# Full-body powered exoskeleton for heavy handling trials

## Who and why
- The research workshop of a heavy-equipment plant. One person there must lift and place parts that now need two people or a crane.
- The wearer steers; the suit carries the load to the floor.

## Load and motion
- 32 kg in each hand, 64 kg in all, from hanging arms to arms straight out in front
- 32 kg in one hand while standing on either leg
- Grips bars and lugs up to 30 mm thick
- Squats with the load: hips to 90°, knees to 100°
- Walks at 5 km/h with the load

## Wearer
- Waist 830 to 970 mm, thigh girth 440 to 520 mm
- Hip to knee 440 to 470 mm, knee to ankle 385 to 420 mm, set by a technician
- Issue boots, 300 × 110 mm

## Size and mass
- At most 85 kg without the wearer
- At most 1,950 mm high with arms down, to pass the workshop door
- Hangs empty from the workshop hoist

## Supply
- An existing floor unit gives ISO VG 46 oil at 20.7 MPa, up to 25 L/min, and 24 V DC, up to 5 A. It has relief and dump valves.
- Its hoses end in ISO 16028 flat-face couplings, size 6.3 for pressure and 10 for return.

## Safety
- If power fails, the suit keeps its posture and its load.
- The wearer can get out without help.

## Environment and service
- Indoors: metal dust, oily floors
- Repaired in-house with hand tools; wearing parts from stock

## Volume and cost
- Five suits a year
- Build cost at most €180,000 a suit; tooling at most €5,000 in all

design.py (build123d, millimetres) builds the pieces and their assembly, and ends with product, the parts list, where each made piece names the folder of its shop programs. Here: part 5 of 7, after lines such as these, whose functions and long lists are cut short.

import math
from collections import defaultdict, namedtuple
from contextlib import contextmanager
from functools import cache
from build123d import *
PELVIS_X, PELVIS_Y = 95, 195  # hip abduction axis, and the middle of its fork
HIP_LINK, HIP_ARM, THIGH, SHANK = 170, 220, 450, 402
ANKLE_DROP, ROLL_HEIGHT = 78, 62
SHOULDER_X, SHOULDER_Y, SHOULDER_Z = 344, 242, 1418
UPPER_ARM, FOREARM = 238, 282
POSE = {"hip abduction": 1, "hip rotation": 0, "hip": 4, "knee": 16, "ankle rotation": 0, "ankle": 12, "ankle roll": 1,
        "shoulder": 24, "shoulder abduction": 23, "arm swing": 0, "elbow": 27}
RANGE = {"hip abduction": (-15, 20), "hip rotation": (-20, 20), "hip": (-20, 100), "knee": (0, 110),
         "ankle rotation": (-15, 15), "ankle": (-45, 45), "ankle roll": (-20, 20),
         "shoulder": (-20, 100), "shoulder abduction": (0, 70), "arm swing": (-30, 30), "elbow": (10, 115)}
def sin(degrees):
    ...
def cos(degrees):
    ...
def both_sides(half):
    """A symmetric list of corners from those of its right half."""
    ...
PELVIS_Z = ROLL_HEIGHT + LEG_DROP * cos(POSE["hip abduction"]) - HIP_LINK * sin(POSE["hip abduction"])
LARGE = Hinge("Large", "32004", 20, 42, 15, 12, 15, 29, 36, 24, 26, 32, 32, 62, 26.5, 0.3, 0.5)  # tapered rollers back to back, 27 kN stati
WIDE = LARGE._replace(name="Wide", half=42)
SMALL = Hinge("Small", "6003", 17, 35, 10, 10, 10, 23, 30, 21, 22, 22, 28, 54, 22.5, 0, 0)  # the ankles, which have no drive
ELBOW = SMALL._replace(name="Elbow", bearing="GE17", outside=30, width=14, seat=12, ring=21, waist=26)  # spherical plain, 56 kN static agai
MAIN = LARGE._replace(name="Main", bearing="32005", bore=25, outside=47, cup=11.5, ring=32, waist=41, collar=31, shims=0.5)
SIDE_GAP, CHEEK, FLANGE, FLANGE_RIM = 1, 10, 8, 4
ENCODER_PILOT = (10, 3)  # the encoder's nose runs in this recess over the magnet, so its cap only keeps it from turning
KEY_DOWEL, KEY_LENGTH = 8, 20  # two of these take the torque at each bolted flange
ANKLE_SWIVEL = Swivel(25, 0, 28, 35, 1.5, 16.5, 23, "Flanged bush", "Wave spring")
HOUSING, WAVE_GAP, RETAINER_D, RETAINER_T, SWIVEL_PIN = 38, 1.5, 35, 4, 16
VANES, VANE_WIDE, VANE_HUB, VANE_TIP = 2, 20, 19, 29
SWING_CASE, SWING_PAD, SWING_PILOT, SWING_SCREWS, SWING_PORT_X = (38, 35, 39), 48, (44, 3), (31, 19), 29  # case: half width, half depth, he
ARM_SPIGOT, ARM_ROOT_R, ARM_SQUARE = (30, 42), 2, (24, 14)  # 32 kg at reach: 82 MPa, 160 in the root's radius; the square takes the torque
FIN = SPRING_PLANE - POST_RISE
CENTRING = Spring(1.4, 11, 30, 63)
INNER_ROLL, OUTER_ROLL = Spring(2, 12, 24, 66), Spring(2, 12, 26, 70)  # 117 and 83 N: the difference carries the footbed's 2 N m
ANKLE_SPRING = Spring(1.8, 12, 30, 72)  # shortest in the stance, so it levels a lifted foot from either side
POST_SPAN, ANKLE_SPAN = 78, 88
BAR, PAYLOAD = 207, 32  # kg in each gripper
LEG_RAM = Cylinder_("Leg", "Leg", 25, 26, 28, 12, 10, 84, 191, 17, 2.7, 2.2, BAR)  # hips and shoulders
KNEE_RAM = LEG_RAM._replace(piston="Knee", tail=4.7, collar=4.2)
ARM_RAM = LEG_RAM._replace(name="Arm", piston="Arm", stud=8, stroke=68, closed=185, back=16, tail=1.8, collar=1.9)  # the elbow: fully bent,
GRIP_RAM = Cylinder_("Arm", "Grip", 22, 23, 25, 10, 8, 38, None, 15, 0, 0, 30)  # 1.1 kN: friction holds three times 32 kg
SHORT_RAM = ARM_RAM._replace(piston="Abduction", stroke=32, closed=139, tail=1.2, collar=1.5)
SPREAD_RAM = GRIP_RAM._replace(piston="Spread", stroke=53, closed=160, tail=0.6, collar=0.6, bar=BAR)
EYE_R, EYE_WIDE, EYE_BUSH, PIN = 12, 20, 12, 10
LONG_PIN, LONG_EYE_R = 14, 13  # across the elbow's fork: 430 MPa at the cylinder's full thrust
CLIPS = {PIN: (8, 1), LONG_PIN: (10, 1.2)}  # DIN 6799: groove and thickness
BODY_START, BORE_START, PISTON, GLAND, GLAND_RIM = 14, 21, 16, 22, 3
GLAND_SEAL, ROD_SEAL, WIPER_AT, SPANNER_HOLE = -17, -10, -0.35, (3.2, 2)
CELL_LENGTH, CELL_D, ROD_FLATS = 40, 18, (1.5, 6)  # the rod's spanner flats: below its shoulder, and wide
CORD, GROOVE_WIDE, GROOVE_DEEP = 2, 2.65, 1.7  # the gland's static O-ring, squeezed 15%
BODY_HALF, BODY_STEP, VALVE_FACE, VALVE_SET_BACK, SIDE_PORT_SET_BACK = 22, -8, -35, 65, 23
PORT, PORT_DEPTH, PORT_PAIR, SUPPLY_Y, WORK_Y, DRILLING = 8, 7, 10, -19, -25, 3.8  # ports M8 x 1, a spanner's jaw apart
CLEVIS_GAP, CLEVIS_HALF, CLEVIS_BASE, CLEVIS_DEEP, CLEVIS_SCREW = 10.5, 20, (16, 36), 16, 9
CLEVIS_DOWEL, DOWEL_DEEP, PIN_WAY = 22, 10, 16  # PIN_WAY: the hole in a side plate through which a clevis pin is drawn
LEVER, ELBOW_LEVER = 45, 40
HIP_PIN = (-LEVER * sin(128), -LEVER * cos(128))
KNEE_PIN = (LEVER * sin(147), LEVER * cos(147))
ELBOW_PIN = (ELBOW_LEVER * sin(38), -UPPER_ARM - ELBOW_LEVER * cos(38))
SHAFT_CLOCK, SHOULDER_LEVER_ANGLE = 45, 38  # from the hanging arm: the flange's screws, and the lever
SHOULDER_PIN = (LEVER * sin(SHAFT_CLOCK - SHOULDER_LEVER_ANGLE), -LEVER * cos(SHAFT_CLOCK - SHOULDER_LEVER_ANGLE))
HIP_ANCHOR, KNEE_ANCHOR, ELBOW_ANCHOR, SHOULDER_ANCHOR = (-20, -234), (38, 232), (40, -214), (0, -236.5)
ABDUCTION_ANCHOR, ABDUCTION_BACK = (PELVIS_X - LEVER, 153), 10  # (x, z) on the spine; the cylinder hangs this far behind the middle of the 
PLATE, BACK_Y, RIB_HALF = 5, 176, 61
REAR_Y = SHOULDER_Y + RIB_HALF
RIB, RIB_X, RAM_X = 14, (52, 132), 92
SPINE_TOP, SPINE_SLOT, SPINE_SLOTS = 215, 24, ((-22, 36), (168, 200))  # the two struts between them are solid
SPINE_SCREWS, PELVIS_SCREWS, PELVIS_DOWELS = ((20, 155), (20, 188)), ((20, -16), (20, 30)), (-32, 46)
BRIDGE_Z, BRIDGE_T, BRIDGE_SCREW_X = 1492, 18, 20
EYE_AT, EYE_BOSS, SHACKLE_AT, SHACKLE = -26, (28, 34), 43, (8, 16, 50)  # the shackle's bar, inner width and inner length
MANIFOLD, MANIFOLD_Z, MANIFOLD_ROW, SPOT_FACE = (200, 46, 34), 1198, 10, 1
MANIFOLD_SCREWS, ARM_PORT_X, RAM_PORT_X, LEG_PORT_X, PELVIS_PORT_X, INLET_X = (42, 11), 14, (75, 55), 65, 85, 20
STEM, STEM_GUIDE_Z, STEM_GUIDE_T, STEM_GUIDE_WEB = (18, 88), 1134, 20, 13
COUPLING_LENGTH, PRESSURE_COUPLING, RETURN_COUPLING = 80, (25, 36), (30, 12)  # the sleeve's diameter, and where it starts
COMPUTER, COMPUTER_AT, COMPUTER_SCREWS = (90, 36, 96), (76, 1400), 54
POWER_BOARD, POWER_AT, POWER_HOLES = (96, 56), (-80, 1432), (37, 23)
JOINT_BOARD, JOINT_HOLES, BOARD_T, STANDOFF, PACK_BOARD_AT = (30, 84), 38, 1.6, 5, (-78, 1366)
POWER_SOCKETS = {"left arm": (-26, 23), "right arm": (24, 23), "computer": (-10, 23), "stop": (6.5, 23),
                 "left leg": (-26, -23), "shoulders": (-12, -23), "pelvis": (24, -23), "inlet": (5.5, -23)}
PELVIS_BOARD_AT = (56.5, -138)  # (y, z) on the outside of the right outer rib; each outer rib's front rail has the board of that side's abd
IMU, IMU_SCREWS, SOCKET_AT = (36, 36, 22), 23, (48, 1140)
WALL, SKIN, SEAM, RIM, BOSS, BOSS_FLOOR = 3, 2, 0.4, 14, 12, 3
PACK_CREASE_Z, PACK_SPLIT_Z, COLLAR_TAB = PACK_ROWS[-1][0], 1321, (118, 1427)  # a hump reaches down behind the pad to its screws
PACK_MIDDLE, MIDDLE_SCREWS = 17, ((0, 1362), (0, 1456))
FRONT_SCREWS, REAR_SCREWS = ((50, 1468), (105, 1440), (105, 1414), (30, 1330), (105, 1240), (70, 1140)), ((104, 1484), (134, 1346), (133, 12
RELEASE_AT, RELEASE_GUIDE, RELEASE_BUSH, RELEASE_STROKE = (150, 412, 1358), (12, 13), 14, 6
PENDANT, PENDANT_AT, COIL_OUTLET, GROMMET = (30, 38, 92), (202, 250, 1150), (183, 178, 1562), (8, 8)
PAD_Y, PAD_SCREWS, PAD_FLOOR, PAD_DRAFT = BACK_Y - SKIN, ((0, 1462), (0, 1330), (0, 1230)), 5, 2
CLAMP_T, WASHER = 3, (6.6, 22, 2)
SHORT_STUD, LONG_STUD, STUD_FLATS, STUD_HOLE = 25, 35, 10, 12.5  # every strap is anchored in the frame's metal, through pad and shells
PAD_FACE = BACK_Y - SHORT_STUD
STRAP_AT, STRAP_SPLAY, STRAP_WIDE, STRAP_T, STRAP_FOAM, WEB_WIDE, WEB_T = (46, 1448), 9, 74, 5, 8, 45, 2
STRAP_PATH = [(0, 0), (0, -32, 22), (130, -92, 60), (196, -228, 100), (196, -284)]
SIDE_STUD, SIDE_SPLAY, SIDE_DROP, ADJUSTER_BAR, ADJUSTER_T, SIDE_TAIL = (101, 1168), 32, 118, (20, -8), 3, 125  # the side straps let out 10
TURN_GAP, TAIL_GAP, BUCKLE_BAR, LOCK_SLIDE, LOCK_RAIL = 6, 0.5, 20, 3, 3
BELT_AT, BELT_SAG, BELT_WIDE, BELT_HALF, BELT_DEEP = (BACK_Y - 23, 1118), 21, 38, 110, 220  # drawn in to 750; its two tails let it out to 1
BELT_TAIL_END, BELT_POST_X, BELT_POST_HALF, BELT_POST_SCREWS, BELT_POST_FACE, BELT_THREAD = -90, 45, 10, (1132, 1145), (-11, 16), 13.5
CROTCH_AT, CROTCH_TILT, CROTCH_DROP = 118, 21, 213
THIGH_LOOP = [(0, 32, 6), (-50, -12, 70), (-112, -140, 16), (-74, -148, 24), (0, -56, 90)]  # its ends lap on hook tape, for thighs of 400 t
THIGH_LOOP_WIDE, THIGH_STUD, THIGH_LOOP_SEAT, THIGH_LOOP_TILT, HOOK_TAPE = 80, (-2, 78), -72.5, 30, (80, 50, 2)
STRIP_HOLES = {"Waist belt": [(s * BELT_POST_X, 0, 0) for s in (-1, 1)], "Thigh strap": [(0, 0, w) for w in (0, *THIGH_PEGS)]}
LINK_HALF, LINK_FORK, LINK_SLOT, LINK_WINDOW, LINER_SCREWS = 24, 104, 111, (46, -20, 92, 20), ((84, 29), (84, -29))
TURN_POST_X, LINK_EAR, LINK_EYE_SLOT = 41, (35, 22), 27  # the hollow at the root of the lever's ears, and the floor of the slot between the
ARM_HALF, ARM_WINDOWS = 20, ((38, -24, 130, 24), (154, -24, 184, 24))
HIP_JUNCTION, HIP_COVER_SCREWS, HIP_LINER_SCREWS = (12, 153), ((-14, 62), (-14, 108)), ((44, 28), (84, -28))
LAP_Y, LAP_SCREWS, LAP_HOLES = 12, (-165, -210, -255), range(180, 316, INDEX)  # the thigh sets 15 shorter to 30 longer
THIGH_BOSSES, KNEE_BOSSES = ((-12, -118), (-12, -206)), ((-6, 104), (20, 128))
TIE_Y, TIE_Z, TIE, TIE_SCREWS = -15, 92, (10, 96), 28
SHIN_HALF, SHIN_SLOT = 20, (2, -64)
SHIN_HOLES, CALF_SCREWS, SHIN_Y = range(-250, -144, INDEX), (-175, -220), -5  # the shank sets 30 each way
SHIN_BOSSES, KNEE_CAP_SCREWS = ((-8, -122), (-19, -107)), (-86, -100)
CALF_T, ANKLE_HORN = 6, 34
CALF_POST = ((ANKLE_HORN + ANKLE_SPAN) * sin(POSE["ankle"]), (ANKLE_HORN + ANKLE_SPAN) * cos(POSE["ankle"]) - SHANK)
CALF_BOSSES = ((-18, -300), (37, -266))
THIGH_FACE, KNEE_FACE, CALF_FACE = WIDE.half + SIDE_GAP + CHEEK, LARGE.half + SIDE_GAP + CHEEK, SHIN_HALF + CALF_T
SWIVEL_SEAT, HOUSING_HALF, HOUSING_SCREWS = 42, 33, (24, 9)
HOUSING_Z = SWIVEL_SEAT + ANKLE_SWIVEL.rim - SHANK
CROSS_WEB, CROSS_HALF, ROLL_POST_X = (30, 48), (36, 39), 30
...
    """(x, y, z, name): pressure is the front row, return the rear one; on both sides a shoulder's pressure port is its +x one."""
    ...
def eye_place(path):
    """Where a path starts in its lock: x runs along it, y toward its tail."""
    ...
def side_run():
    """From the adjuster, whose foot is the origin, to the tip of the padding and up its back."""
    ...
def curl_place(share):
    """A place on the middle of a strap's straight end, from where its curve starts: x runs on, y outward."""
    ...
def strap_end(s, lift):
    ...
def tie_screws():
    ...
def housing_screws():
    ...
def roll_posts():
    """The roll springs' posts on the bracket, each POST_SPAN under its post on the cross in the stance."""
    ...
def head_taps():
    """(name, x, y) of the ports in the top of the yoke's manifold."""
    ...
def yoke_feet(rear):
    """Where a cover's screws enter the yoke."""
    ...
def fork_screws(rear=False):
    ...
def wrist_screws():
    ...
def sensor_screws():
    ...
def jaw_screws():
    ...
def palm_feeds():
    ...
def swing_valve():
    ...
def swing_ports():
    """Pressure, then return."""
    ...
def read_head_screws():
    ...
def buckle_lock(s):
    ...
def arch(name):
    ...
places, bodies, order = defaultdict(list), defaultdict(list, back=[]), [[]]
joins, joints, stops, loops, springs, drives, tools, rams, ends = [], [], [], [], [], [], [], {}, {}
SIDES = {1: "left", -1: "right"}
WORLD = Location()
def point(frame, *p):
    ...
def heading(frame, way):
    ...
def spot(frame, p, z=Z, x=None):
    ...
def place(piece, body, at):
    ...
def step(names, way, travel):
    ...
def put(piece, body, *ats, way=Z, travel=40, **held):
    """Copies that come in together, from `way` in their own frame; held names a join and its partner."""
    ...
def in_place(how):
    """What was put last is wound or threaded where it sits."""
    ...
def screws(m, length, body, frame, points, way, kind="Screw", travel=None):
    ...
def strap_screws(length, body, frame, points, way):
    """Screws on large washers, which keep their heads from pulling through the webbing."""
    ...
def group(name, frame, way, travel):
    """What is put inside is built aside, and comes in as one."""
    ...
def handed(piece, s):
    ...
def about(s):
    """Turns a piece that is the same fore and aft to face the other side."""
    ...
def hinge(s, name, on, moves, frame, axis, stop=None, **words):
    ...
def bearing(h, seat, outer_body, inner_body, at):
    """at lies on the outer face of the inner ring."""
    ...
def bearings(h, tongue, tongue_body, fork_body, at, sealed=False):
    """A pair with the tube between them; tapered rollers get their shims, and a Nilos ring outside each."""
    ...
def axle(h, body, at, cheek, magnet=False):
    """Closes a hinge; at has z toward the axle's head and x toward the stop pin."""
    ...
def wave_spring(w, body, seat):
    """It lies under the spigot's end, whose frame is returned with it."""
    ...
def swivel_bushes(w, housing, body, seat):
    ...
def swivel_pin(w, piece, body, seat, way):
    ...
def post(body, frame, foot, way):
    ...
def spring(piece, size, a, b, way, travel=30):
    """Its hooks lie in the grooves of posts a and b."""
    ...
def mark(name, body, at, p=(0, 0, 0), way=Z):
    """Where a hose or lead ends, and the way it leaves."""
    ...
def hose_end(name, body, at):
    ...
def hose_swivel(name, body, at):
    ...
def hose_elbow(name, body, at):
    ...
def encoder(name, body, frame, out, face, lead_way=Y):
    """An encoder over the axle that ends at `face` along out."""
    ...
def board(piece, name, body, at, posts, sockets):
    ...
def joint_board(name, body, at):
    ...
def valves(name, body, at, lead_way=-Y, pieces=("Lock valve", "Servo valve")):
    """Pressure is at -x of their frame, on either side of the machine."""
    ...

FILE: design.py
def piston(name, c, body, rod_body, mouth, out):
    """Rod and gland with their seals; mouth is the end of the bore, and the piston stands `out` from its floor."""
    at = mouth * Pos(0, 0, out - PISTON - c.stroke - GLAND)
    with group(name + " piston", mouth, Z, c.stroke + 60):
        rod = put(f"{c.piston} piston rod", rod_body, at)
        seal = put(f"Piston seal {c.bore}", rod_body, at * Pos(0, 0, PISTON / 2), way=-Z, travel=16)
        for z in band_places(c):
            put(f"Guide band {c.bore}", rod_body, at * Pos(0, 0, z))
            in_place("wound")
    with group(name + " gland", mouth, Z, c.stroke + 60):
        gland = put(("Leg" if c.bore == LEG_RAM.bore else "Arm") + " gland", body, mouth)
        put(f"O-ring {c.mouth - 2 * CORD}", body, mouth * Pos(0, 0, GLAND_SEAL), way=-Z, travel=10)
        put(f"Rod seal {c.rod}", body, mouth * Pos(0, 0, ROD_SEAL), way=-Z, travel=16)
        put(f"Wiper {c.rod}", body, mouth * Pos(0, 0, WIPER_AT), travel=8)
    return rod, seal, gland


def piston_slide(name, c, on, moves, mouth, travel, barrel, rod, speed):
    """Rated by its push, which is the stroke that lifts, stands up and grips; it pulls with the ring's area."""
    force = c.bar / 10 * math.pi / 4 * c.bore ** 2
    joints.append({"name": name, "type": "slide", "on": on, "moves": moves, "at": mouth.position, "axis": heading(mouth, Z), "range": travel})
    drives.append({"joint": name, "by": [barrel, rod], "rated": round(force * 0.9), "peak": int(force), "speed": speed, "brake": True})


def cylinder(s, axis, c, on, anchor, link, pin, x_way, pivot, speed, inlets):
    """A cylinder with its valves, from its anchor on one link to its pin on the other, which swings about pivot."""
    name = f"{SIDES[s]} {axis}"
    body, rod_body, length, end = name + " cylinder", name + " rod", (pin - anchor).length, body_end(c)
    at = Plane(anchor, x_dir=x_way, z_dir=pin - anchor).location
    mouth, out = at * Pos(0, 0, end), length - c.closed
    short, ((supply, supply_way), galleries, plugged) = c is SHORT_RAM, cylinder_ports(c)
    family, cell_way = ("Abduction", X * -s) if c in (SHORT_RAM, SPREAD_RAM) else (c.name, -Y)
    if axis == "shoulder":
        cell_way = Y  # the rod end's lead leaves forward, away from the shaft, which the rod passes closely
    barrel = put(("Spread" if c is SPREAD_RAM else family) + " cylinder", body, at)
    put("Eye bush", body, spot(at, (-EYE_WIDE / 2, 0, 0), X), press=barrel)
    for z, way in galleries:
        put("Port plug", body, spot(at, (0, WORK_Y, z), way), travel=12)
    put("Feed plug", body, *[spot(at, (0, VALVE_FACE, z), -Y) for z in plugged], travel=10, press=barrel)
    rod, seal, _ = piston(name, c, body, rod_body, mouth, out)
    put(family + " rod eye", rod_body, at * Pos(0, 0, length))
    mark(name + " cell", rod_body, at, cell_way * (CELL_D / 2) + Z * (length - (34 if short else 24)), (cell_way - Z * short).normalized())
    valves(name, body, spot(at, (0, VALVE_FACE, valve_height(c)), -Y, X), Y if family == "Abduction" else -Y)
    for line, side in (("P", -1), ("T", 1)):
        port = (side * PORT_PAIR, SUPPLY_Y, supply)
        if "end" in inlets:
            hose_end(f"{name} end {line}", body, spot(at, port, supply_way, X))
        elif "banjo" in inlets:
            hose_elbow(f"{name} banjo {line}", body, spot(at, port, supply_way, inlets["banjo"]))
        else:
            put("Port plug", body, spot(at, port, supply_way, X), travel=12)
        if "side" in inlets:
            hose_elbow(f"{name} side {line}", body, spot(mouth, (side * BODY_HALF, SUPPLY_Y, -SIDE_PORT_SET_BACK), X * side, inlets["side"]))
    joints.append({"name": body, "type": "hinge", "on": on, "moves": body, "at": anchor, "axis": x_way, "range": [-12, 12]})
    travel = sorted((Vertex(pin).rotate(pivot, limit - POSE[axis]).center() - anchor).length - length for limit in RANGE[axis])
    piston_slide(rod_body, c, body, rod_body, mouth, travel, barrel, rod, speed)
    rams[name] = [barrel, seal]  # on the oil that the holding valve shuts in
    loops.append({"between": [rod_body, link], "at": pin, "axis": x_way})


def clevis_pin(body, frame, centre, s, grip=2 * CLEVIS_HALF, size=PIN, clip_way=Y):
    at, (pin, clip) = spot(frame, Vector(0, *centre) + X * (s * grip / 2), X * s, clip_way), ("Clevis pin", "Clip") if size == PIN else ("Elbow pin", "Elbow clip")
    put(pin, body, at, travel=grip + 8)
    put(clip, body, at * Pos(0, 0, -grip - CLIPS[size][1] - 0.25), way=X, travel=2 * CLIPS[size][0])


def anchor_dowel(clevis, body, frame, face, centre):
    """Through a side plate into the clevis's end at x = face; it takes the cylinder's thrust off the screws."""
    way = math.copysign(1, face)
    put("Dowel 6x16", body, spot(frame, (face - way * DOWEL_DEEP, *centre), X * way), travel=28, press=clevis)


def junction(name, body, at, lines, uses, face_way=Z):
    """uses: what sits in the upper, lower and face ports."""
    t, _, h = JUNCTION
    put("Junction", body, at, way=X)
    screws(4, 30, body, at, [(t, 0, z) for z in (-JUNCTION_SCREWS, JUNCTION_SCREWS)], X)
    for line, y in zip(lines, (-PORT_PAIR, PORT_PAIR)):
        for port, p, way, x in (("upper", (t / 2, y, h / 2), Z, X), ("lower", (t / 2, y, -h / 2), -Z, X), ("face", (t, y, 0), X, face_way)):
            uses[port](f"{name} {port} {line}", body, spot(at, p, way, x))


def cover(piece, body, frame, feet, way, travel=90, length=10, centred_by=None):
    """A printed cover that comes from `way`, and the screws in its wells; an encoder centres its cap before they are tightened."""
    put(piece, body, frame, way=way, travel=travel)
    if centred_by:
        encoder(*centred_by)
    screws(4, length, body, frame, [Vector(foot) + way * BOSS_FLOOR for foot in feet], way, travel=travel)


def frames(s):
    """The links of one side in the stance."""
    f = {"hip link": Pos(s * PELVIS_X, PELVIS_Y, PELVIS_Z) * Rot(0, -s * POSE["hip abduction"], 0)}
    f["hip turn"] = f["hip link"] * Pos(s * HIP_LINK, 0, 0)
    f["hip arm"] = f["hip turn"] * Rot(0, 0, s * POSE["hip rotation"]) * Pos(0, -HIP_ARM, 0)
    f["thigh"] = f["hip arm"] * Rot(-POSE["hip"], 0, 0)
    f["knee"] = f["thigh"] * Pos(0, 0, -THIGH)
    f["shank"] = f["knee"] * Rot(POSE["knee"], 0, 0)
    f["ankle"] = f["shank"] * Pos(0, 0, -SHANK) * Rot(0, 0, s * POSE["ankle rotation"])
    f["cross"] = f["ankle"] * Rot(-POSE["ankle"], 0, 0) * Pos(0, 0, -ANKLE_DROP)
    f["foot"] = f["cross"] * Rot(0, s * POSE["ankle roll"], 0)
    f["yoke"] = Pos(s * SHOULDER_X, SHOULDER_Y, SHOULDER_Z) * Rot(-POSE["shoulder"], 0, 0)
    f["shoulder fork"] = f["yoke"] * Rot(0, -s * POSE["shoulder abduction"], 0)
    f["upper arm"] = f["shoulder fork"] * Rot(0, 0, s * POSE["arm swing"])
    f["forearm"] = f["upper arm"] * Pos(0, 0, -UPPER_ARM) * Rot(-POSE["elbow"], 0, 0)
    return f


LINKS = {s: frames(s) for s in SIDES}
HORN_SPAN = math.hypot(ANKLE_SPAN, SMALL.half + SIDE_GAP + CHEEK - CALF_FACE)


def shoulder_drive(s):
    """Two ribs with the shaft's bearings, the lever and the cylinder between them."""
    side, f = SIDES[s], LINKS[s]
    yoke, centre = side + " yoke", Pos(s * RAM_X, SHOULDER_Y, SHOULDER_Z)
    lever = centre * Rot(-POSE["shoulder"] - SHAFT_CLOCK, 0, 0)
    with group(side + " shoulder drive", WORLD, Y, 200):
        with group(side + " shoulder cylinder", WORLD, Y, 100):
            cylinder(s, "shoulder", LEG_RAM, "back", point(centre, 0, *SHOULDER_ANCHOR), yoke, point(lever, 0, *SHOULDER_PIN), -X, Axis(centre.position, -X), 70, {"side": -Y})
        clevis = put("Clevis", "back", centre * Pos(0, *SHOULDER_ANCHOR), way=-Z)
        clevis_pin("back", centre, SHOULDER_ANCHOR, s)
        hub = put("Shoulder lever", yoke, lever, travel=60)
        clevis_pin(yoke, lever, SHOULDER_PIN, s, clip_way=-Z)
        rings = []
        for x, facing in zip(RIB_X, (s, -s)):
            at = Pos(s * x, SHOULDER_Y, SHOULDER_Z) * about(facing)
            floor = spot(at, (RIB / 2 - RIB_SEAT, 0, 0), X)
            face = floor * Pos(0, 0, MAIN.shield + MAIN.seat)
            put(f"Shim pack {MAIN.bore}", yoke, face * Pos(0, 0, MAIN.shield), way=-Z, travel=10)
            with group(f"{side} rib {x}", at, -X, 40):
                rib = put("Rib", "back", at)
                put(f"Nilos back ring {MAIN.bearing}", "back", floor, travel=20)
                rings.append(bearing(MAIN, rib, "back", yoke, face))
                put(f"Nilos ring {MAIN.bearing}", yoke, face, travel=10)
            anchor_dowel(clevis, "back", centre, s * (x + facing * s * RIB / 2 - RAM_X), clevis_dowel(SHOULDER_ANCHOR, -1))
            screws(6, 25, "back", at, [(-RIB / 2, y, z) for y, z in clevis_screws(SHOULDER_ANCHOR, -1)], -X)
        at = Plane((s * SHAFT_END, SHOULDER_Y, SHOULDER_Z), x_dir=heading(lever, Y), z_dir=X * s).location
        shaft = put("Shoulder shaft", yoke, at, travel=120)
        joins.extend([ring, shaft, "press"] for ring in rings)
        for pin, x in (("Dowel 8x45", -s * CROSS_PIN_X), ("Dowel 8x65", s * CROSS_PIN_X)):
            put(pin, yoke, spot(lever, (x, -LEVER_HUB, 0), Y), way=-Z, travel=70, press=hub)
        put("Dowel 8x45", "back", spot(centre, (s * (RIB_X[1] + RIB / 2 - RAM_X), *SHOULDER_STOP), X * -s), way=-Z, travel=50, press=rib)
        put("Magnet", yoke, at * Pos(0, 0, ENCODER_PILOT[1]), way=-Z, travel=10, glue=put("Magnet cup", yoke, at, way=-Z, travel=14, glue=shaft))
        cap = spot(WORLD, (s * SHAFT_END, SHOULDER_Y, SHOULDER_Z), -Y, X * -s)
        cover("Shaft cap", "back", cap, [(0, 0, z) for z in SHAFT_CAP_SCREWS], X, 20, centred_by=(side + " shoulder", "back", cap, X, 0, Y * s))
    hinge(s, "shoulder", "back", yoke, f["yoke"], -X)


def harness_posts():
    rear = BACK_Y + PLATE
    put("Belt post", "back", *[Pos(s * BELT_POST_X, *BELT_AT) for s in SIDES], way=-Y)
    screws(5, 14, "back", WORLD, [(s * BELT_POST_X, rear, z) for z in BELT_POST_SCREWS for s in SIDES], Y, "Countersunk screw")
    for (x, z), stud in zip(harness_studs(), ("Short stud", "Long stud", "Long stud")):
        put(stud, "back", spot(WORLD, (x, BACK_Y, z), -Y), travel=16)
        put("Nut M6", "back", spot(WORLD, (x, rear, z), Y), travel=12)


def back_frame():
    pelvis = Pos(0, 0, PELVIS_Z)
    put("Back plate", "back", Pos(0, BACK_Y, 0))
    harness_posts()
    with group("spine", WORLD, Y, 40):
        spine = put("Spine", "back", pelvis)
        for way in (-Y, Y):
            floor = Y * PELVIS_Y + way * (LARGE.half + SIDE_GAP + CHEEK - KEY_LENGTH)
            put("Dowel 8x20", "back", *[spot(pelvis, floor + Z * z, way) for z in PELVIS_DOWELS], travel=24, press=spine)
    at = spot(pelvis, (0, SHOULDER_Y, SPINE_TOP), Z, Y)
    put("Inertial unit", "back", at)
    screws(4, 10, "back", at, [(0, y, 3) for y in (-IMU_SCREWS, IMU_SCREWS)], Z)
    mark("inertial unit", "back", at, (0, 0, IMU[2]))
    for s in SIDES:
        shoulder_drive(s)
    put("Bridge", "back", Pos(0, SHOULDER_Y, BRIDGE_Z))
    screws(6, 16, "back", WORLD, [(x, BACK_Y, z) for x, z in frame_screws()], -Y, "Countersunk screw")
    put("Rear plate", "back", Pos(0, REAR_Y, 0), way=Y)
    face = REAR_Y + PLATE
    screws(6, 16, "back", WORLD, [(x, face, z) for x, z in frame_screws()], Y, "Countersunk screw")
    at = Pos(0, SHOULDER_Y + EYE_AT, BRIDGE_Z + EYE_BOSS[1])
    lifting_point = [place("Lifting eye", "back", at), place("Shackle", "back", at * Pos(0, 0, SHACKLE_AT) * Rot(0, 0, 90))]
    step(lifting_point, Z, 40)
    joins.append([*lifting_point, "linked"])

    (w, t, h), at = MANIFOLD, Pos(0, face + MANIFOLD[1] / 2, MANIFOLD_Z)
    with group("manifold", at, Y, 60):
        put("Manifold", "back", at)
        for s in SIDES:
            put("Gallery plug", "back", *[spot(at, (s * w / 2, y, 0), X * s) for y in (-MANIFOLD_ROW, MANIFOLD_ROW)], travel=16)
        for x, y, z, name in manifold_ports():
            s, fitting = int(math.copysign(1, x)), hose_elbow if name == "pelvis" else hose_end
            fitting(f"{SIDES[s]} {name} supply {'PT'[y > 0]}", "back", spot(at, (x, y, z), Z * math.copysign(1, z), X * s))
    screws(5, 50, "back", WORLD, [(x, face + t - SPOT_FACE, z) for x, z in manifold_screws()], Y)
    put("Stem guide", "back", Pos(0, face, STEM_GUIDE_Z), way=Y)
    screws(8, 30, "back", WORLD, [(0, face + STEM_GUIDE_WEB, STEM_GUIDE_Z)], Y)
    for s, line, coupling in ((-1, "P", "Coupling"), (1, "T", "Return coupling")):
        inlet = spot(at, (s * INLET_X, s * MANIFOLD_ROW, -h / 2), -Z)
        put("Coupling stem", "back", inlet, travel=80)
        put(coupling, "back", inlet * Pos(0, 0, STEM[1]), travel=16)
        mark("tether " + line, "back", inlet, (0, 0, STEM[1] + COUPLING_LENGTH))

    def on_rear(x, z):
        return spot(WORLD, (x, face, z), Y, -X)

    put("Computer", "back", on_rear(*COMPUTER_AT))
    for port, z in (("computer power", 20), ("computer inertial", -20)):
        mark(port, "back", on_rear(*COMPUTER_AT), (COMPUTER[0] / 2, z, 20), X)
    screws(4, 8, "back", WORLD, [(x, face + 3, z) for x, z in computer_screws()], Y)
    board("Power board", "power board", "back", on_rear(*POWER_AT), signs(*POWER_HOLES), POWER_SOCKETS)
    joint_board("shoulder board", "back", on_rear(*PACK_BOARD_AT))
    joint_board("pelvis board", "back", spot(Pos(-RIB_X[1], SHOULDER_Y, SHOULDER_Z), (-RIB / 2, *PELVIS_BOARD_AT), -X, -Z))
    for s in SIDES:
        joint_board(SIDES[s] + " rib board", "back", spot(Pos(s * RIB_X[1], SHOULDER_Y, SHOULDER_Z), (s * RIB / 2, -PELVIS_BOARD_AT[0], PELVIS_BOARD_AT[1]), X * s, Z))
    put("Tether socket", "back", on_rear(*SOCKET_AT))
    mark("tether socket", "back", on_rear(*SOCKET_AT), (0, -34, 16), -Y)
    mark("inlet", "back", on_rear(*SOCKET_AT), (0, 0, 26))

    plates = []
    for way in (-1, 1):
        at = Pos(0, PELVIS_Y + way * (LARGE.half + SIDE_GAP + CHEEK / 2), PELVIS_Z) * about(way)
        plates.append(put("Pelvis plate", "back", at, way=Y))
        screws(8, 16, "back", at, [(x, CHEEK / 2 - 5, z) for x, z in both_sides(PELVIS_SCREWS)], Y)
    return plates[1]


def hip(s, pelvis_plate):
    side, f = SIDES[s], LINKS[s]
    link, arm, thigh = (f"{side} {name}" for name in ("hip link", "hip arm", "thigh"))
    inner, at = LARGE.half + SIDE_GAP, f["hip link"] * Rot(0, 90 - 90 * s, 0)
    anchor = spot(WORLD, (s * ABDUCTION_ANCHOR[0], PELVIS_Y + ABDUCTION_BACK, PELVIS_Z + ABDUCTION_ANCHOR[1]), Z, Y)
    lever = spot(f["hip link"], (-s * LEVER, ABDUCTION_BACK, 0), Z, Y)
    with group(side + " abduction drive", WORLD, X * s, 140):
        cylinder(s, "hip abduction", SHORT_RAM, "back", anchor.position, link, lever.position, Y * -s, Axis(f["hip link"].position, Y * -s), 60, {"banjo": -Y})
    clevis_pin("back", anchor, (0, 0), 1, clip_way=Y * -s)
    joint = spot(Pos(s * PELVIS_X, PELVIS_Y, PELVIS_Z), (0, 0, 0), Y, X * -s)
    with group(link, WORLD, X * s, 120):
        tongue = put("Hip link", link, at)
        bearings(LARGE, tongue, link, "back", joint)
        ears = [post(link, f["hip turn"], (x, 0, inner), -Z) for x in (-TURN_POST_X, TURN_POST_X)]
    axle(LARGE, "back", joint, pelvis_plate, magnet=True)
    clevis_pin(link, lever, (0, 0), 1, clip_way=-Z)
    cap = spot(f["hip link"], (0, 0, 0), X * s, Y)
    cover("Abduction cap", link, cap, [(LINK_HALF, z, x) for x, z in LINER_SCREWS], X, 50,
          centred_by=(side + " hip abduction", link, cap, X, axle_end(LARGE), Y * s))
    hinge(s, "hip abduction", "back", link, f["hip link"], Y * -s, after={SIDES[-s] + " hip abduction": 18, side + " hip": 45, side + " knee": 60})

    joint, fork = spot(f["hip turn"], (0, 0, 0), Z, X * -s), tongue
    with group(arm, f["hip arm"], -Y, 120):
        tongue = put("Hip arm", arm, f["hip arm"])
        bearings(LARGE, tongue, arm, link, joint)
        bearings(WIDE, tongue, arm, thigh, spot(f["hip arm"], (0, 0, 0), X), sealed=True)
        lugs = [post(arm, f["hip arm"], (x, HIP_ARM - POST_SPAN, FIN), Z) for x in (-TURN_POST_X, TURN_POST_X)]
    pin = axle(LARGE, link, joint, fork)
    for a, b, way in zip(ears, lugs, (-X, X)):
        spring("Centring spring", CENTRING, a, b, heading(f["hip arm"], way))
    hinge(s, "hip rotation", link, arm, f["hip turn"], Z * s, [pin, tongue], after={side + " hip": 20, side + " knee": 50})
    at = spot(f["hip arm"], (s * HIP_JUNCTION[0], HIP_JUNCTION[1], LARGE.radius), -Y, Z)
    junction(side + " hip", arm, at, "TP", {"upper": hose_end, "face": hose_end, "lower": lambda name, body, port: put("Port plug", body, port, travel=7)})


def thigh(s):
    side, f = SIDES[s], LINKS[s]
    body, up, low, x_way = side + " thigh", f["thigh"], f["knee"], heading(f["thigh"], X)
    cheeks, anchors = {}, {}
    with group(body, up, -Z, 140):
        for name, ram, frame, anchor, link, pin, inlets, speed, clevis, turn in (
                ("hip", LEG_RAM, up, HIP_ANCHOR, "hip arm", HIP_PIN, {"end": True, "side": -Z}, 160, "Hip clevis", 0),
                ("knee", KNEE_RAM, low, KNEE_ANCHOR, "shank", KNEE_PIN, {"side": -Z}, 230, "Clevis", 180)):
            with group(f"{side} {name} drive", frame, Y, 120):
                cylinder(s, name, ram, body, point(frame, 0, *anchor), f"{side} {link}", point(f[link], 0, *pin), x_way, Axis(frame.position, x_way), speed, inlets)
                anchors[name] = put(clevis, body, frame * Pos(0, *anchor) * Rot(turn, 0, 0), way=-Z)
                clevis_pin(body, frame, anchor, s)
        put("Thigh tie", body, low * Pos(0, TIE_Y, TIE_Z), way=-Y)
        for way in (-1, 1):
            cheeks["knee", way] = put(handed("Knee plate", way), body, low * Pos(way * (KNEE_FACE - CHEEK / 2), 0, 0), way=X * way)
            anchor_dowel(anchors["knee"], body, low, way * (KNEE_FACE - CHEEK), clevis_dowel(KNEE_ANCHOR, 1))
            screws(6, 16, body, low, [(way * (KNEE_FACE - 6.2), y, z) for y, z in clevis_screws(KNEE_ANCHOR, 1)], X * way)
            screws(5, 20, body, low, [(way * KNEE_FACE, y, z) for y, z in tie_screws()], X * way)
            cheeks["hip", way] = put("Thigh plate", body, up * Pos(way * (THIGH_FACE - CHEEK / 2), 0, 0), way=X * way)
            anchor_dowel(anchors["hip"], body, up, way * (THIGH_FACE - CHEEK), clevis_dowel(HIP_ANCHOR, -1))
            screws(6, 20, body, up, [(way * THIGH_FACE, y, z) for y, z in clevis_screws(HIP_ANCHOR, -1)], X * way)
            screws(8, 20, body, up, [(way * THIGH_FACE, LAP_Y, z) for z in LAP_SCREWS], X * way)
        joint_board(side + " leg board", body, spot(low, (0, TIE_Y - TIE[0] / 2, TIE_Z), -Y, Z))
    axle(WIDE, body, spot(up, (0, 0, 0), X * s, -Z), cheeks["hip", s], magnet=True)
    clevis_pin(side + " hip arm", f["hip arm"], HIP_PIN, s, clip_way=-Y)
    hinge(s, "hip", side + " hip arm", body, up, -X)
    return cheeks["knee", s]


def shank(s, knee_cheek):
    side, f = SIDES[s], LINKS[s]
    body, ankle, cross, at = side + " shank", side + " ankle", side + " cross", f["shank"]
    joint, seat = spot(f["knee"], (0, 0, 0), X * s, Z), f["ankle"] * Pos(0, 0, SWIVEL_SEAT)
    with group(body, f["knee"], -Z, 140):
        housing = put("Ankle housing", body, at * Pos(0, 0, HOUSING_Z))
        bush = swivel_bushes(ANKLE_SWIVEL, housing, body, at * Pos(0, 0, SWIVEL_SEAT - SHANK))
        with group(ankle, at, -Z, 70):
            tongue = put("Ankle swivel", ankle, f["ankle"])
            bearings(SMALL, tongue, ankle, cross, spot(f["ankle"], (0, 0, 0), X))
            pin = swivel_pin(ANKLE_SWIVEL, tongue, ankle, seat, -Y)
        wave, end = wave_spring(ANKLE_SWIVEL, ankle, seat)
        put("Retainer", ankle, end, travel=6)
        screws(8, 20, ankle, end, [(0, 0, RETAINER_T)], Z)
        hinge(s, "ankle rotation", body, ankle, seat, Z * s, [pin, housing], holds_by=[wave, bush])
        for way in (-1, 1):
            put("Calf plate", body, at * Pos(way * (CALF_FACE - CALF_T / 2), 0, 0), way=X * way)
            screws(6, 16, body, at, [(way * CALF_FACE, y, z) for y, z in housing_screws()], X * way, "Button screw")
        calf_post = post(body, at, (-s * CALF_FACE, *CALF_POST), X * -s)
        with group(side + " shin", at, -Y, 100):
            bearings(LARGE, put("Shin", body, at), body, side + " thigh", joint, sealed=True)
        for way in (-1, 1):
            screws(8, 16, body, at, [(way * CALF_FACE, SHIN_Y, z) for z in CALF_SCREWS], X * way)
    axle(LARGE, side + " thigh", joint, knee_cheek, magnet=True)
    clevis_pin(body, at, KNEE_PIN, s)
    hinge(s, "knee", side + " thigh", body, at, X)
    return tongue, calf_post


def foot(s, swivel_piece, calf_post):
    side, f = SIDES[s], LINKS[s]
    body, cross, at = side + " foot", side + " cross", f["foot"]
    bed = at * Pos(s * FOOT_AT[0], FOOT_AT[1], SOLE_TOP) * Rot(0, 0, s * TOE_OUT)
    joint = spot(at, (0, 0, 0), Y, -Z)
    with group(body, f["ankle"], -Z, 100):
        bracket = put("Ankle bracket", body, at * about(s))
        with group(cross, at, Z, 90):
            tongue = put("Ankle cross", cross, f["cross"] * about(s))
            bearings(SMALL, tongue, cross, body, joint)
        roll_pin = axle(SMALL, body, joint, bracket)
        for way in (-1, 1):
            for x, (u, v), name, size in zip((-ROLL_POST_X, ROLL_POST_X), roll_posts(), ("Inner roll spring", "Outer roll spring"), (INNER_ROLL, OUTER_ROLL)):
                upper = post(cross, f["cross"], (s * x, way * CROSS_HALF[1], sum(CROSS_WEB) / 2), Y * way)
                spring(name, size, upper, post(body, at, (s * u, way * CROSS_HALF[1], v), Y * way), heading(at, Y * way))
        horn = post(cross, f["cross"], (-s * (SMALL.half + SIDE_GAP + CHEEK), 0, ANKLE_DROP + ANKLE_HORN), X * -s)
        sole = put(handed("Sole", s), body, at * Pos(0, 0, SOLE_TOP - SOLE), way=-Z)
        screws(6, 20, body, at, [(x, y, SOLE_TOP - SOLE) for x, y in signs(*BRACKET_SCREWS)], -Z, "Countersunk screw")
        put("Foot cell", body, *[bed * Pos(x, y, 0) for x, y in FOOT_CELLS], travel=20)
        put("Foot converter", body, bed * Pos(0, CONVERTER_Y, 0), travel=20)
        screws(3, 8, body, bed, [(k * CONVERTER_SCREWS, CONVERTER_Y, 2) for k in (-1, 1)], Z)
        for k, (x, y) in enumerate(FOOT_CELLS, 1):
            way = Y * -math.copysign(1, y)
            mark(f"{side} foot cell {k}", body, bed, Vector(x, y, 5) + way * (CELL_PAD / 2), way)
            mark(f"{side} foot converter {k}", body, bed, Vector(math.copysign(5, x), CONVERTER_Y, 5) - way * (CONVERTER[1] / 2), -way)
        mark(side + " foot converter", body, bed, (s * 12, CONVERTER_Y + CONVERTER[1] / 2, 5), Y)
        put("Tread", body, at * Pos(0, 0, -ROLL_HEIGHT + TREAD * (s < 0)) * Rot(0, 90 - 90 * s, 0), way=Z * -s, glue=sole)
        put("Dust skirt", body, bed * Pos(0, 0, SKIRT_FREE * (s < 0)) * Rot(0, 90 - 90 * s, 0), way=Z * s, glue=sole)
        top = bed * Pos(0, 0, SKIRT + FOOTBED)
        put("Footbed", body, bed * Pos(0, 0, SKIRT))
        screws(6, 14, body, top, [(x, y, 0) for x, y in FOOT_CELLS], Z, "Countersunk screw")
        put(handed("Ankle guard", s), body, at, way=X * s, travel=120)
        screws(4, 10, body, at, [(s * x, y, SOLE_TOP + BOSS_FLOOR) for x, y in GUARD_SCREWS], Z, travel=62)
    pin = axle(SMALL, cross, spot(f["cross"], (0, 0, ANKLE_DROP), X * s, -Z), tongue, magnet=True)
    spring("Ankle spring", ANKLE_SPRING, calf_post, horn, heading(f["shank"], X * -s))
    unit = [place(name, body, top) for name in ("Binding", *BINDING_STRAPS, "Heel strap")]
    for name, y in RATCHET_Y.items():
        knee, apex = (Vector(-s * x, y, z) for x, z, _ in shifted(arch(name), -3, closed=False)[1:3])
        up = (apex - knee).normalized()
        unit.append(place("Ratchet", body, spot(top, apex - up * RATCHET_DOWN, up.cross(Y * s), up)))
    step(unit, Z, 150)
    screws(5, 12, body, top, [(x, y, BINDING_BASE) for x, y in BINDING_SCREWS], Z, "Countersunk screw")
    hinge(s, "ankle", side + " ankle", cross, f["ankle"], -X, [pin, swivel_piece])
    hinge(s, "ankle roll", cross, body, at, Y * s, [roll_pin, tongue])

def leg_covers(s):
    side, f = SIDES[s], LINKS[s]
    out = X * s
    for name, body, frame, h, feet in (("knee", "shank", f["shank"], LARGE, [(SHIN_HALF, 0, z) for z in KNEE_CAP_SCREWS]),
                                       ("ankle", "ankle", f["ankle"], SMALL, [(SMALL.half, y, SWIVEL_SEAT - 6) for y in (-9, 9)])):
        cover(name.capitalize() + " cap", f"{side} {body}", frame * about(s), feet, X, 60, centred_by=(f"{side} {name}", f"{side} {body}", frame, out, axle_end(h)))
    put("Short stud", side + " thigh", spot(f["knee"], (-s * KNEE_FACE, *THIGH_STUD), -out), travel=16)
    for name, body, frame, bosses, face in (("Calf", "shank", "shank", CALF_BOSSES, CALF_FACE), ("Shin", "shank", "shank", SHIN_BOSSES, SHIN_HALF),
                                            ("Knee", "thigh", "knee", KNEE_BOSSES, KNEE_FACE), ("Thigh", "thigh", "thigh", THIGH_BOSSES, THIGH_FACE)):
        body, frame = f"{side} {body}", f[frame]
        leaning = frame * Rot(-KNEE_LEAN, 0, 0)
        put(handed(name + " shell", s), body, leaning if name == "Knee" else frame, way=-Y if name == "Thigh" else out, travel=190)
        length = 8 if name == "Calf" else 10
        screws(4, length, body, frame, [(s * (face + BOSS_FLOOR), y, z) for y, z in bosses], out, travel=60)
        put(handed(name + " liner", s), body, leaning if name in ("Knee", "Calf") else frame, way=-out, travel=70)
        screws(4, length, body, frame, [(-s * (face + BOSS_FLOOR), y, z) for y, z in bosses], -out, travel=70)
    cover(handed("Pelvis liner", s), side + " hip link", f["hip link"], [(s * x, -LINK_HALF, z) for x, z in LINER_SCREWS], -Y, 300)
    arm, at = side + " hip arm", f["hip arm"]
    cover(handed("Hip cover", s), arm, at, [(s * x, y, LARGE.radius) for x, y in HIP_COVER_SCREWS], Z, 120, centred_by=(side + " hip", arm, at, out, axle_end(WIDE)))
    screws(4, 10, arm, at, [(s * (ARM_HALF + BOSS_FLOOR), *HIP_LINER_SCREWS[1])], out, travel=70)
    cover(handed("Hip liner", s), arm, at, [(-s * ARM_HALF, y, z) for y, z in HIP_LINER_SCREWS], -out, 70)
    order[-1][-1]["path"] = [heading(at, -out * 70), heading(at, -Y * 300)]
    at = f["knee"] * Pos(s * THIGH_LOOP_SEAT, *THIGH_STUD) * Rot(THIGH_LOOP_TILT, 0, 0) * about(s) * Rot(90, 0, 0)
    a, b = (Vector(c[:2]) for c in shifted(THIGH_LOOP, WEB_T)[1:3])
    with group(side + " thigh strap", at, -X, 40):
        put("Hook tape", side + " thigh", spot(at, a + (b - a) * 0.2, Z.cross(b - a), b - a), way=Y, travel=70, sew=put("Thigh strap", side + " thigh", at))
    strap_screws(20, side + " thigh", at, [(-WEB_T, 0, 0)], -X)


def gallery_line(s, y):
    """What a yoke's gallery carries: pressure is the front one on the left, and the rear one on the right."""
    return "PT"[s * y > 0]


def swing_drive(s):
    """The vane actuator, and the upper arm in its shaft."""
    side, f = SIDES[s], LINKS[s]
    fork, upper, name = (f"{side} {part}" for part in ("shoulder fork", "upper arm", "arm swing"))
    at, end = f["shoulder fork"] * Pos(0, 0, FORK_WEB[0]), f["upper arm"] * Pos(0, 0, ARM_SEAT + ARM_SPIGOT[1] + 2)
    unit = [place("Swing case", fork, at), place("Swing rotor", upper, f["upper arm"] * Pos(0, 0, FORK_WEB[0]))]
    step(unit, heading(at, Z), 40)
    elbow_fork = put("Upper arm", upper, f["upper arm"], way=-Z, travel=60)
    put("Retainer", upper, end, travel=6)
    screws(8, 20, upper, end, [(0, 0, RETAINER_T)], Z)
    for line, port in zip("PT", swing_ports()):
        hose_end(f"{name} {line}", fork, spot(at, port, Y, Z))
    mark(name + " encoder", fork, at, (-s * SWING_CASE[0], 8, -10), (X * -s + Z * 2).normalized())
    hinge(s, "arm swing", fork, upper, at, Z * s)
    torque = BAR / 10 * VANES * VANE_WIDE * (VANE_TIP ** 2 - VANE_HUB ** 2) / 2 / 1000
    drives.append({"joint": name, "by": unit, "rated": round(torque * 0.85), "peak": int(torque * 0.95), "speed": 90, "brake": True})
    return elbow_fork


def arm(s):
    side, f = SIDES[s], LINKS[s]
    yoke, fork, upper, fore = (f"{side} {name}" for name in ("yoke", "shoulder fork", "upper arm", "forearm"))
    at, out = f["yoke"] * about(s), X * s
    joint = spot(f["shoulder fork"], (0, 0, 0), -Y, -Z)
    with group(yoke, at, X, 40):
        tongue = put(handed("Yoke", s), yoke, f["yoke"])
        bearings(LARGE, tongue, yoke, fork, joint)
        put("Dowel 8x20", yoke, *[spot(at, (YOKE_FACE - SHAFT_FLANGE[1] + KEY_LENGTH, k * SHAFT_SCREWS, 0), -X) for k in (-1, 1)], travel=24, press=tongue)
        put("Port plug", yoke, *[spot(at, (HEAD_ENDS[0], y, HEAD_GALLERY_Z), -X) for y in (-PORT_PAIR, PORT_PAIR)], travel=8)
        for name, x, y in head_taps():
            fitting = hose_swivel if name == "in" else hose_elbow
            fitting(f"{side} yoke {name} {gallery_line(s, y)}", yoke, spot(f["yoke"], (s * x, y, HEAD_TOP), Z, Y))
        tape = spot(f["yoke"], (0, SCALE_Y[s > 0], 0), Y * -s, (s * cos(SCALE_ARC[0]), 0, sin(SCALE_ARC[0])))
        put("Scale tape", yoke, tape, way=X, travel=80, glue=tongue)
    for y, z in signs(*[SHAFT_SCREWS * cos(SHAFT_CLOCK)] * 2):
        screws(8, 20, yoke, at, [(YOKE_FACE - SHAFT_FLANGE[1], y, z)], -X)
        order[-1][-1]["path"] = [heading(at, X * -30), heading(at, Vector(0, y, z) * 6)]

    at = f["shoulder fork"]
    with group(fork, at, -Z, 120):
        cheeks = put(handed("Shoulder fork", s), fork, at)
        put("Dowel 6x16", fork, *[at * Pos(k * SWING_SCREWS[0], 0, FORK_WEB[0] - 7) for k in (-1, 1)], way=-Z, travel=20, press=cheeks)
        with group(side + " swing drive", at, -Z, 70):
            elbow_fork = swing_drive(s)
        screws(6, 20, fork, at, [(x, y, FORK_WEB[1] - 2) for x, y in signs(*SWING_SCREWS)], Z)
    axle(LARGE, fork, joint, cheeks)
    valves(side + " arm swing", fork, spot(at * Pos(0, 0, FORK_WEB[0]), swing_valve(), Y, -X), Y)
    head = at * Rot(0, 90 - 90 * s, 0)
    put("Read head", fork, head, way=X, travel=60)
    screws(3, 16, fork, head, [hole + Y * CHEEK for hole in read_head_screws()], Y)
    mark(side + " shoulder abduction encoder", fork, head, (READ_HEAD_SCREWS[0], LARGE.half + SIDE_GAP, 0), Y)
    hinge(s, "shoulder abduction", yoke, fork, at, Y * -s, after={side + " shoulder": 40})
    abduction = joints[-1]

    at, joint = f["forearm"], spot(f["upper arm"], (0, 0, -UPPER_ARM), out, Z)
    with group(fore, at, -Z, 110):
        bearings(ELBOW, put("Forearm", fore, at), fore, upper, joint)
        with group(side + " elbow drive", at, Y, 90):
            cylinder(s, "elbow", ARM_RAM, fore, point(at, 0, *ELBOW_ANCHOR), upper, point(f["upper arm"], 0, *ELBOW_PIN), heading(at, -X),
                     Axis(at.position, heading(at, X)), 63, {"end": True})
        clevis_pin(fore, at, ELBOW_ANCHOR, s)
        joint_board(side + " arm board", fore, spot(at, (-s * ARM_RIB, *FORE_BOARD_AT), -out, Z))
        gripper(s)
    axle(SMALL, upper, joint, elbow_fork, magnet=True)
    put("Eye spacer", upper, *[spot(f["upper arm"], (k * CLEVIS_GAP, *ELBOW_PIN), X * k, Y) for k in (-1, 1)], way=X)
    clevis_pin(upper, f["upper arm"], ELBOW_PIN, s, ELBOW_GRIP, LONG_PIN)
    hinge(s, "elbow", upper, fore, at, -X)
    return abduction, tongue, cheeks


def gripper(s):
    side, at, out = SIDES[s], LINKS[s]["forearm"], X * s
    body, name = side + " forearm", side + " gripper"
    put("Wrist sensor", body, at * Pos(0, 0, -FOREARM), way=-Z)
    mark(side + " wrist sensor", body, at, (0, WRIST_SENSOR[0] / 2, -FOREARM - 3.5), Y)
    screws(5, 16, body, at, [(x, y, PALM_TOP + 7) for x, y in sensor_screws()], -Z)
    mouth, (vx, vz) = spot(at, (0, 0, PALM_END), -Z, X), PALM_VALVE
    with group(side + " palm", at, -Z, 40):
        palm = put(handed("Palm", s), body, at)
        put("Port plug", body, *[spot(at, (s * PALM_X[1], 0, z), out) for z in palm_feeds()], travel=12)
        put("Port plug", body, at * Pos(s * vx, 0, PALM_TOP), travel=12)
        rod, _, gland = piston(name, GRIP_RAM, body, name, mouth, 0)
    screws(6, 40, body, at, [(x, y, PALM_TOP - 32) for x, y in wrist_screws()], -Z, travel=95)
    valves(name, body, spot(at, (s * vx, -PALM_HALF, vz), -Y, X), Y, ("Grip lock valve", "Grip valve"))
    for line, k in (("P", -1), ("T", 1)):
        hose_elbow(f"{name} {line}", body, spot(at, (s * vx + k * PALM_PAIR, PALM_HALF, vz), Y, Z))
    tip = mouth * Pos(0, 0, GLAND_RIM + GRIP_ROD_OUT)
    put("Pad holder", name, tip)
    put("Ram dome", name, tip * Pos(0, 0, HOLDER[1]), travel=12)
    with group(side + " jaw", at, out, 120):
        put("Jaw", body, at * about(s))
        put("Pad cup", body, at * Pos(0, 0, JAW_FACE))
        screws(8, 30, body, at, [(0, 0, JAW_BACK + 5)], -Z)
        put("Jaw dome", body, at * Pos(0, 0, JAW_FACE + CUP[1]), travel=12)
    screws(6, 20, body, at, [(s * (PALM_X[1] + 9), y, z) for y, z in jaw_screws()], out)
    piston_slide(name, GRIP_RAM, body, name, mouth, [0, GRIP_RAM.stroke], palm, rod, 50)
    stops.extend([{"joint": name, "at": 0, "between": [rod, palm]}, {"joint": name, "at": GRIP_RAM.stroke, "between": [rod, gland]}])
    tools.append({"on": palm, "at": point(at, 0, 0, JAW_FACE + CUP[1] + JAW_DOME), "payload_kg": PAYLOAD})

    sensor = spot(at, (s * PALM_X[0], 0, GRIP_Z), -out, Y)
    put("Grip sensor", body, sensor, travel=20)
    screws(5, 16, body, sensor, [(0, k * GRIP_SCREWS, GRIP_SENSOR[1] - 5.5) for k in (-1, 1)], Z)
    mark(side + " grip sensor", body, at, (s * (PALM_X[0] - 6), 0, GRIP_Z + GRIP_SENSOR[0] / 2))
    _, top, bottom, bar, _ = GRIP_FRAME
    frame = put("Grip frame", body, at * Pos(s * GRIP_FACE, 0, GRIP_Z) * Rot(0, 90 - 90 * s, 0), way=-X)
    screws(5, 16, body, at, [(s * (GRIP_FACE - bar), y, GRIP_Z) for y in (-GRIP_SCREWS, GRIP_SCREWS)], -out)
    stick = spot(at, (s * GRIP_X, bottom - bar, GRIP_Z), -Y, X)
    step([place("Joystick", body, stick), place("Grip button", body, spot(stick, BUTTON_AT, -Y))], heading(at, -Z), 60)
    mark(side + " grip button", body, stick, (0, 14, GRIP_LENGTH - 24), Y)
    mark(side + " grip stop", body, stick, (0, 14, GRIP_LENGTH - 12), Y)
    for y, way in ((top + 5, -Y), (bottom - 5, Y)):
        screws(6, 14, body, at, [(s * GRIP_X, y, GRIP_Z)], way)
    put("Dowel 4x16", body, spot(at, (s * (GRIP_X + GRIP_DOWEL[1]), bottom - 16, GRIP_Z), Y), travel=24, press=frame)


def sprung_pin(name, pieces, body, at, stroke):
    """A bought unit whose pin is drawn back along z, against its own spring."""
    case, pin, way = place(pieces[0], body, at), place(pieces[1], name, at), heading(at, Z)
    step([case, pin], way, 50)
    joints.append({"name": name, "type": "slide", "on": body, "moves": name, "at": at.position, "axis": way, "range": [0, stroke], "holds_by": [case, pin]})
    stops.extend({"joint": name, "at": end, "between": [pin, case]} for end in (0, stroke))
    return pin


def spread_drive(s, abduction, mast, ears):
    """The cylinder that lifts the arm sideways, behind the shoulder's covers."""
    side, f = SIDES[s], LINKS[s]
    yoke, fork, axis = side + " yoke", side + " shoulder fork", heading(f["yoke"], Y * -s)
    anchor, pin = (spot(f[link], (s * x, SPREAD_Y, z), Y) for link, (x, z) in (("yoke", SPREAD_ANCHOR), ("shoulder fork", SPREAD_PIN)))
    with group(side + " spread drive", f["shoulder fork"], X * -s, 30):
        cylinder(s, "shoulder abduction", SPREAD_RAM, yoke, anchor.position, fork, pin.position, axis, Axis(f["yoke"].position, axis), 65,
                 {"banjo": (X * -s - Y).normalized()})
    order[-1][-1]["path"] = [heading(f["shoulder fork"], X * (-s * 30)), heading(f["yoke"], Y * 200)]
    for body, at, eye in ((yoke, anchor, mast), (fork, pin, ears)):
        put("Dowel 10x40", body, at * Pos(0, 0, -CLEVIS_HALF), travel=50, press=eye)
    abduction["holds_by"] = rams[side + " shoulder abduction"]


def arm_covers(s, shoulder):
    side, f = SIDES[s], LINKS[s]
    yoke, fork, upper, fore = (f"{side} {name}" for name in ("yoke", "shoulder fork", "upper arm", "forearm"))
    put(handed("Junction bracket", s), fore, f["forearm"], way=X * s)
    screws(5, 20, fore, f["forearm"], [(s * (CLEVIS_HALF + 10), y, z) for y, z in BRACKET_BOLTS], X * s, travel=50)
    for k in (1, -1):
        at = f["yoke"] * about(k)
        cover(handed("Yoke cover" if k > 0 else "Rear yoke cover", s), yoke, at, [(k * s * x, -abs(y), z) for x, y, z in yoke_feet(k < 0)], -Y, 90)
        cover(handed("Arm cover", k), upper, f["upper arm"], [(k * ARM_CROSS, 0, z) for z in ARM_COVER_SCREWS], X * k, 50)
        put(handed("Forearm cover" if k == s else "Inner forearm cover", s), fore, f["forearm"], way=-Y if k == s else X * k, travel=100)
        screws(4, 10, fore, f["forearm"], [(k * (FORE_WEB[2] + BOSS_FLOOR), sum(FORE_WEB[:2]) / 2, z) for z in FORE_COVER_SCREWS], X * k, travel=50)
    spread_drive(s, *shoulder)
    for k, cap in ((1, "Shoulder cap"), (-1, "Rear shoulder cap" if s > 0 else "Rear shoulder cap R")):
        cover(cap, fork, f["shoulder fork"] * about(k), [(x, -LARGE.half - SIDE_GAP - CHEEK, z) for x, z in [(k * s * u, v) for u, v in fork_screws(k < 0)]], -Y, 100)
    for line, y in (("P", -s * PORT_PAIR), ("T", s * PORT_PAIR)):
        hose_swivel(f"{side} yoke out {line}", yoke, spot(f["yoke"], (s * HEAD_ENDS[1], y, HEAD_GALLERY_Z), X * s, Z))
    cover("Elbow cap", fore, f["forearm"] * about(s), [(SMALL.half, 0, z) for z in ELBOW_CAP_SCREWS], X, 40,
          centred_by=(side + " elbow", fore, f["forearm"], X * s, axle_end(SMALL)))
    junction(side + " forearm", fore, f["forearm"] * Pos(s * FORE_PAD, *FORE_JUNCTION) * about(s), "PT",
             {"upper": hose_swivel, "lower": hose_end, "face": hose_elbow}, -Z)


def on_strap(at, run, share):
    """A place on the webbing's face, part of the way along one straight run."""
    a, b = (Vector(c[:2]) for c in shifted(STRAP_PATH, STRAP_T + WEB_T, closed=False)[run:run + 2])
    return spot(at, a + (b - a) * share, Z.cross(b - a), -Z)


def strap_ring(piece, at, webbing):
    put(piece, "back", at, travel=20)
    put("Keeper", "back", spot(at, (0, 0, 0), X, Y), way=Y, travel=20, sew=webbing)


def buckle(piece, at, straps):
    """Both halves, and the webbing (piece, place) that is threaded through their locks."""
    halves = [place(piece, "back", at), place(piece + " tongue", "back", at)]
    wedges = [place(piece + " wedge", "back", at * buckle_lock(s)) for s in (-1, 1)]
    step(halves + wedges, heading(at, Z), 60)
    names = []
    for strap, where in straps:
        names.append(put(strap, "back", where))
        in_place("threaded")
    joins.extend([[wedges[0], names[0], "clamp"], [wedges[1], names[-1], "clamp"]])
    return names


def hood(s):
    """The upper rear panel, with the knob that lets that side's shoulder down."""
    name, at = SIDES[s] + " release", spot(WORLD, (s * RELEASE_AT[0], *RELEASE_AT[1:]), Y)
    with group(SIDES[s] + " hood", WORLD, Y, 180):
        put(handed("Hood", s), "back", WORLD)
        sprung_pin(name, ("Release guide", "Release knob"), "back", at, RELEASE_STROKE)
        put("Nut M6", "back", spot(at, (0, 0, -WALL), -Z), travel=16)
    screws(4, 8, "back", WORLD, [(s * x, REAR_Y + PLATE + BOSS_FLOOR, z) for x, z in REAR_SCREWS if z > PACK_SPLIT_Z], Y, travel=180)
    mark(name + " knob", "back", at, (0, 0, -RELEASE_BUSH), -Z)


def pack_covers():
    for s in SIDES:
        hood(s)
        for piece, hump in (("Flank", False), ("Collar", True)):
            put(handed(piece, s), "back", WORLD, way=-Y, travel=180)
            screws(4, 8, "back", WORLD, [(s * x, PAD_Y, z) for x, z in FRONT_SCREWS if (z > COLLAR_TAB[1]) == hump], -Y, travel=100)
        cover(handed("Skirt", s), "back", WORLD, [(s * x, REAR_Y + PLATE, z) for x, z in REAR_SCREWS if z < PACK_SPLIT_Z], Y, 180, 8)
    cover("Spine cover", "back", WORLD, [(x, REAR_Y + PLATE, z) for x, z in MIDDLE_SCREWS], Y, 120, 8)
    put("Grommet", "back", spot(WORLD, COIL_OUTLET, X), travel=14, press="Collar L-1")
    put("Pendant", "pendant", Pos(PENDANT_AT), way=X + Z, travel=100)
    mark("pendant", "pendant", Pos(PENDANT_AT))
    mark("grommet", "back", Pos(COIL_OUTLET), way=-X)
    joints.append({"name": "pendant", "type": "ball", "on": "back", "moves": "pendant", "at": Vector(PENDANT_AT), "axis": Z, "slack": True})


def harness():
    put("Back pad", "back", Pos(0, PAD_Y, 0), way=-Y)
    strap_screws(14, "back", WORLD, [(x, PAD_Y - PAD_FLOOR, z) for x, z in PAD_SCREWS[1:]], -Y)
    face = PAD_FACE - WEB_T
    yoke = put("Strap yoke", "back", Pos(0, face, 0), way=-Y)
    put("Yoke clamp", "back", Pos(0, face - CLAMP_T, 0), way=-Y)
    screws(6, 16, "back", WORLD, [(0, face - CLAMP_T, PAD_SCREWS[0][1])], -Y)
    at = Pos(0, *BELT_AT) * Rot(BELT_SAG, 0, 0)
    with group("waist belt", at, -Y, 40):
        waist, = buckle("Belt buckle", at * Pos(0, -BELT_DEEP - TURN_GAP / 2, 0), [("Waist belt", at)])
    strap_screws(16, "back", at, [(u, v - WEB_T, w) for u, v, w in STRIP_HOLES["Waist belt"]], -Y)
    hang = spot(Pos(point(at, 0, -CROTCH_AT, 0)) * Rot(CROTCH_TILT, 0, 0), (0, 0, 0), -Y, X)
    with group("crotch strap", hang, -Y, 60):
        halves = buckle("Crotch buckle", hang * Pos(0, -CROTCH_DROP - TURN_GAP / 2, 0), [("Strap tail", hang * Rot(0, 180, 0)), ("Crotch strap", hang)])
    joins.extend([half, waist, "sew"] for half in halves)
    for s in SIDES:
        at = spot(Pos(s * STRAP_AT[0], face, STRAP_AT[1]) * Rot(0, -s * STRAP_SPLAY, 0), (0, 0, 0), -X, -Y)
        foot = spot(Pos(s * SIDE_STUD[0], BACK_Y - LONG_STUD, SIDE_STUD[1]) * Rot(0, -s * SIDE_SPLAY, 0), (0, 0, 0), -X, -Y)
        wedge = place("Adjuster wedge", "back", foot * eye_place(side_run()))
        step([place("Adjuster", "back", foot), wedge], -Y, 40)
        screws(6, 14, "back", foot, [(ADJUSTER_T, 0, 0)], X)
        with group(SIDES[s] + " shoulder strap", at, X, 40):
            pad = put(handed("Shoulder pad", s), "back", at, sew=yoke)
            put("Shoulder cushion", "back", at, way=Z, travel=90, glue=pad)
        put("Side strap", "back", foot, sew=pad, clamp=wedge)
        in_place("threaded")
        webbing = put(handed("Shoulder webbing", s), "back", at, way=X, sew=pad)
        put("Chest patch", "back", on_strap(at, 2, 0.27), travel=20, sew=webbing)
        put("Strap flap", "back", on_strap(at, 2, 0.58), travel=20, sew=webbing)
        end = spot(strap_end(s, STRAP_T + WEB_T).location * curl_place(0.3), (0, 0, 0), Z * s, Y * s)
        for piece, where in (("Square ring", on_strap(at, 1, 0.5)), ("D ring", on_strap(at, 3, 0.5)), ("D ring", at * end)):
            strap_ring(piece, where, webbing)
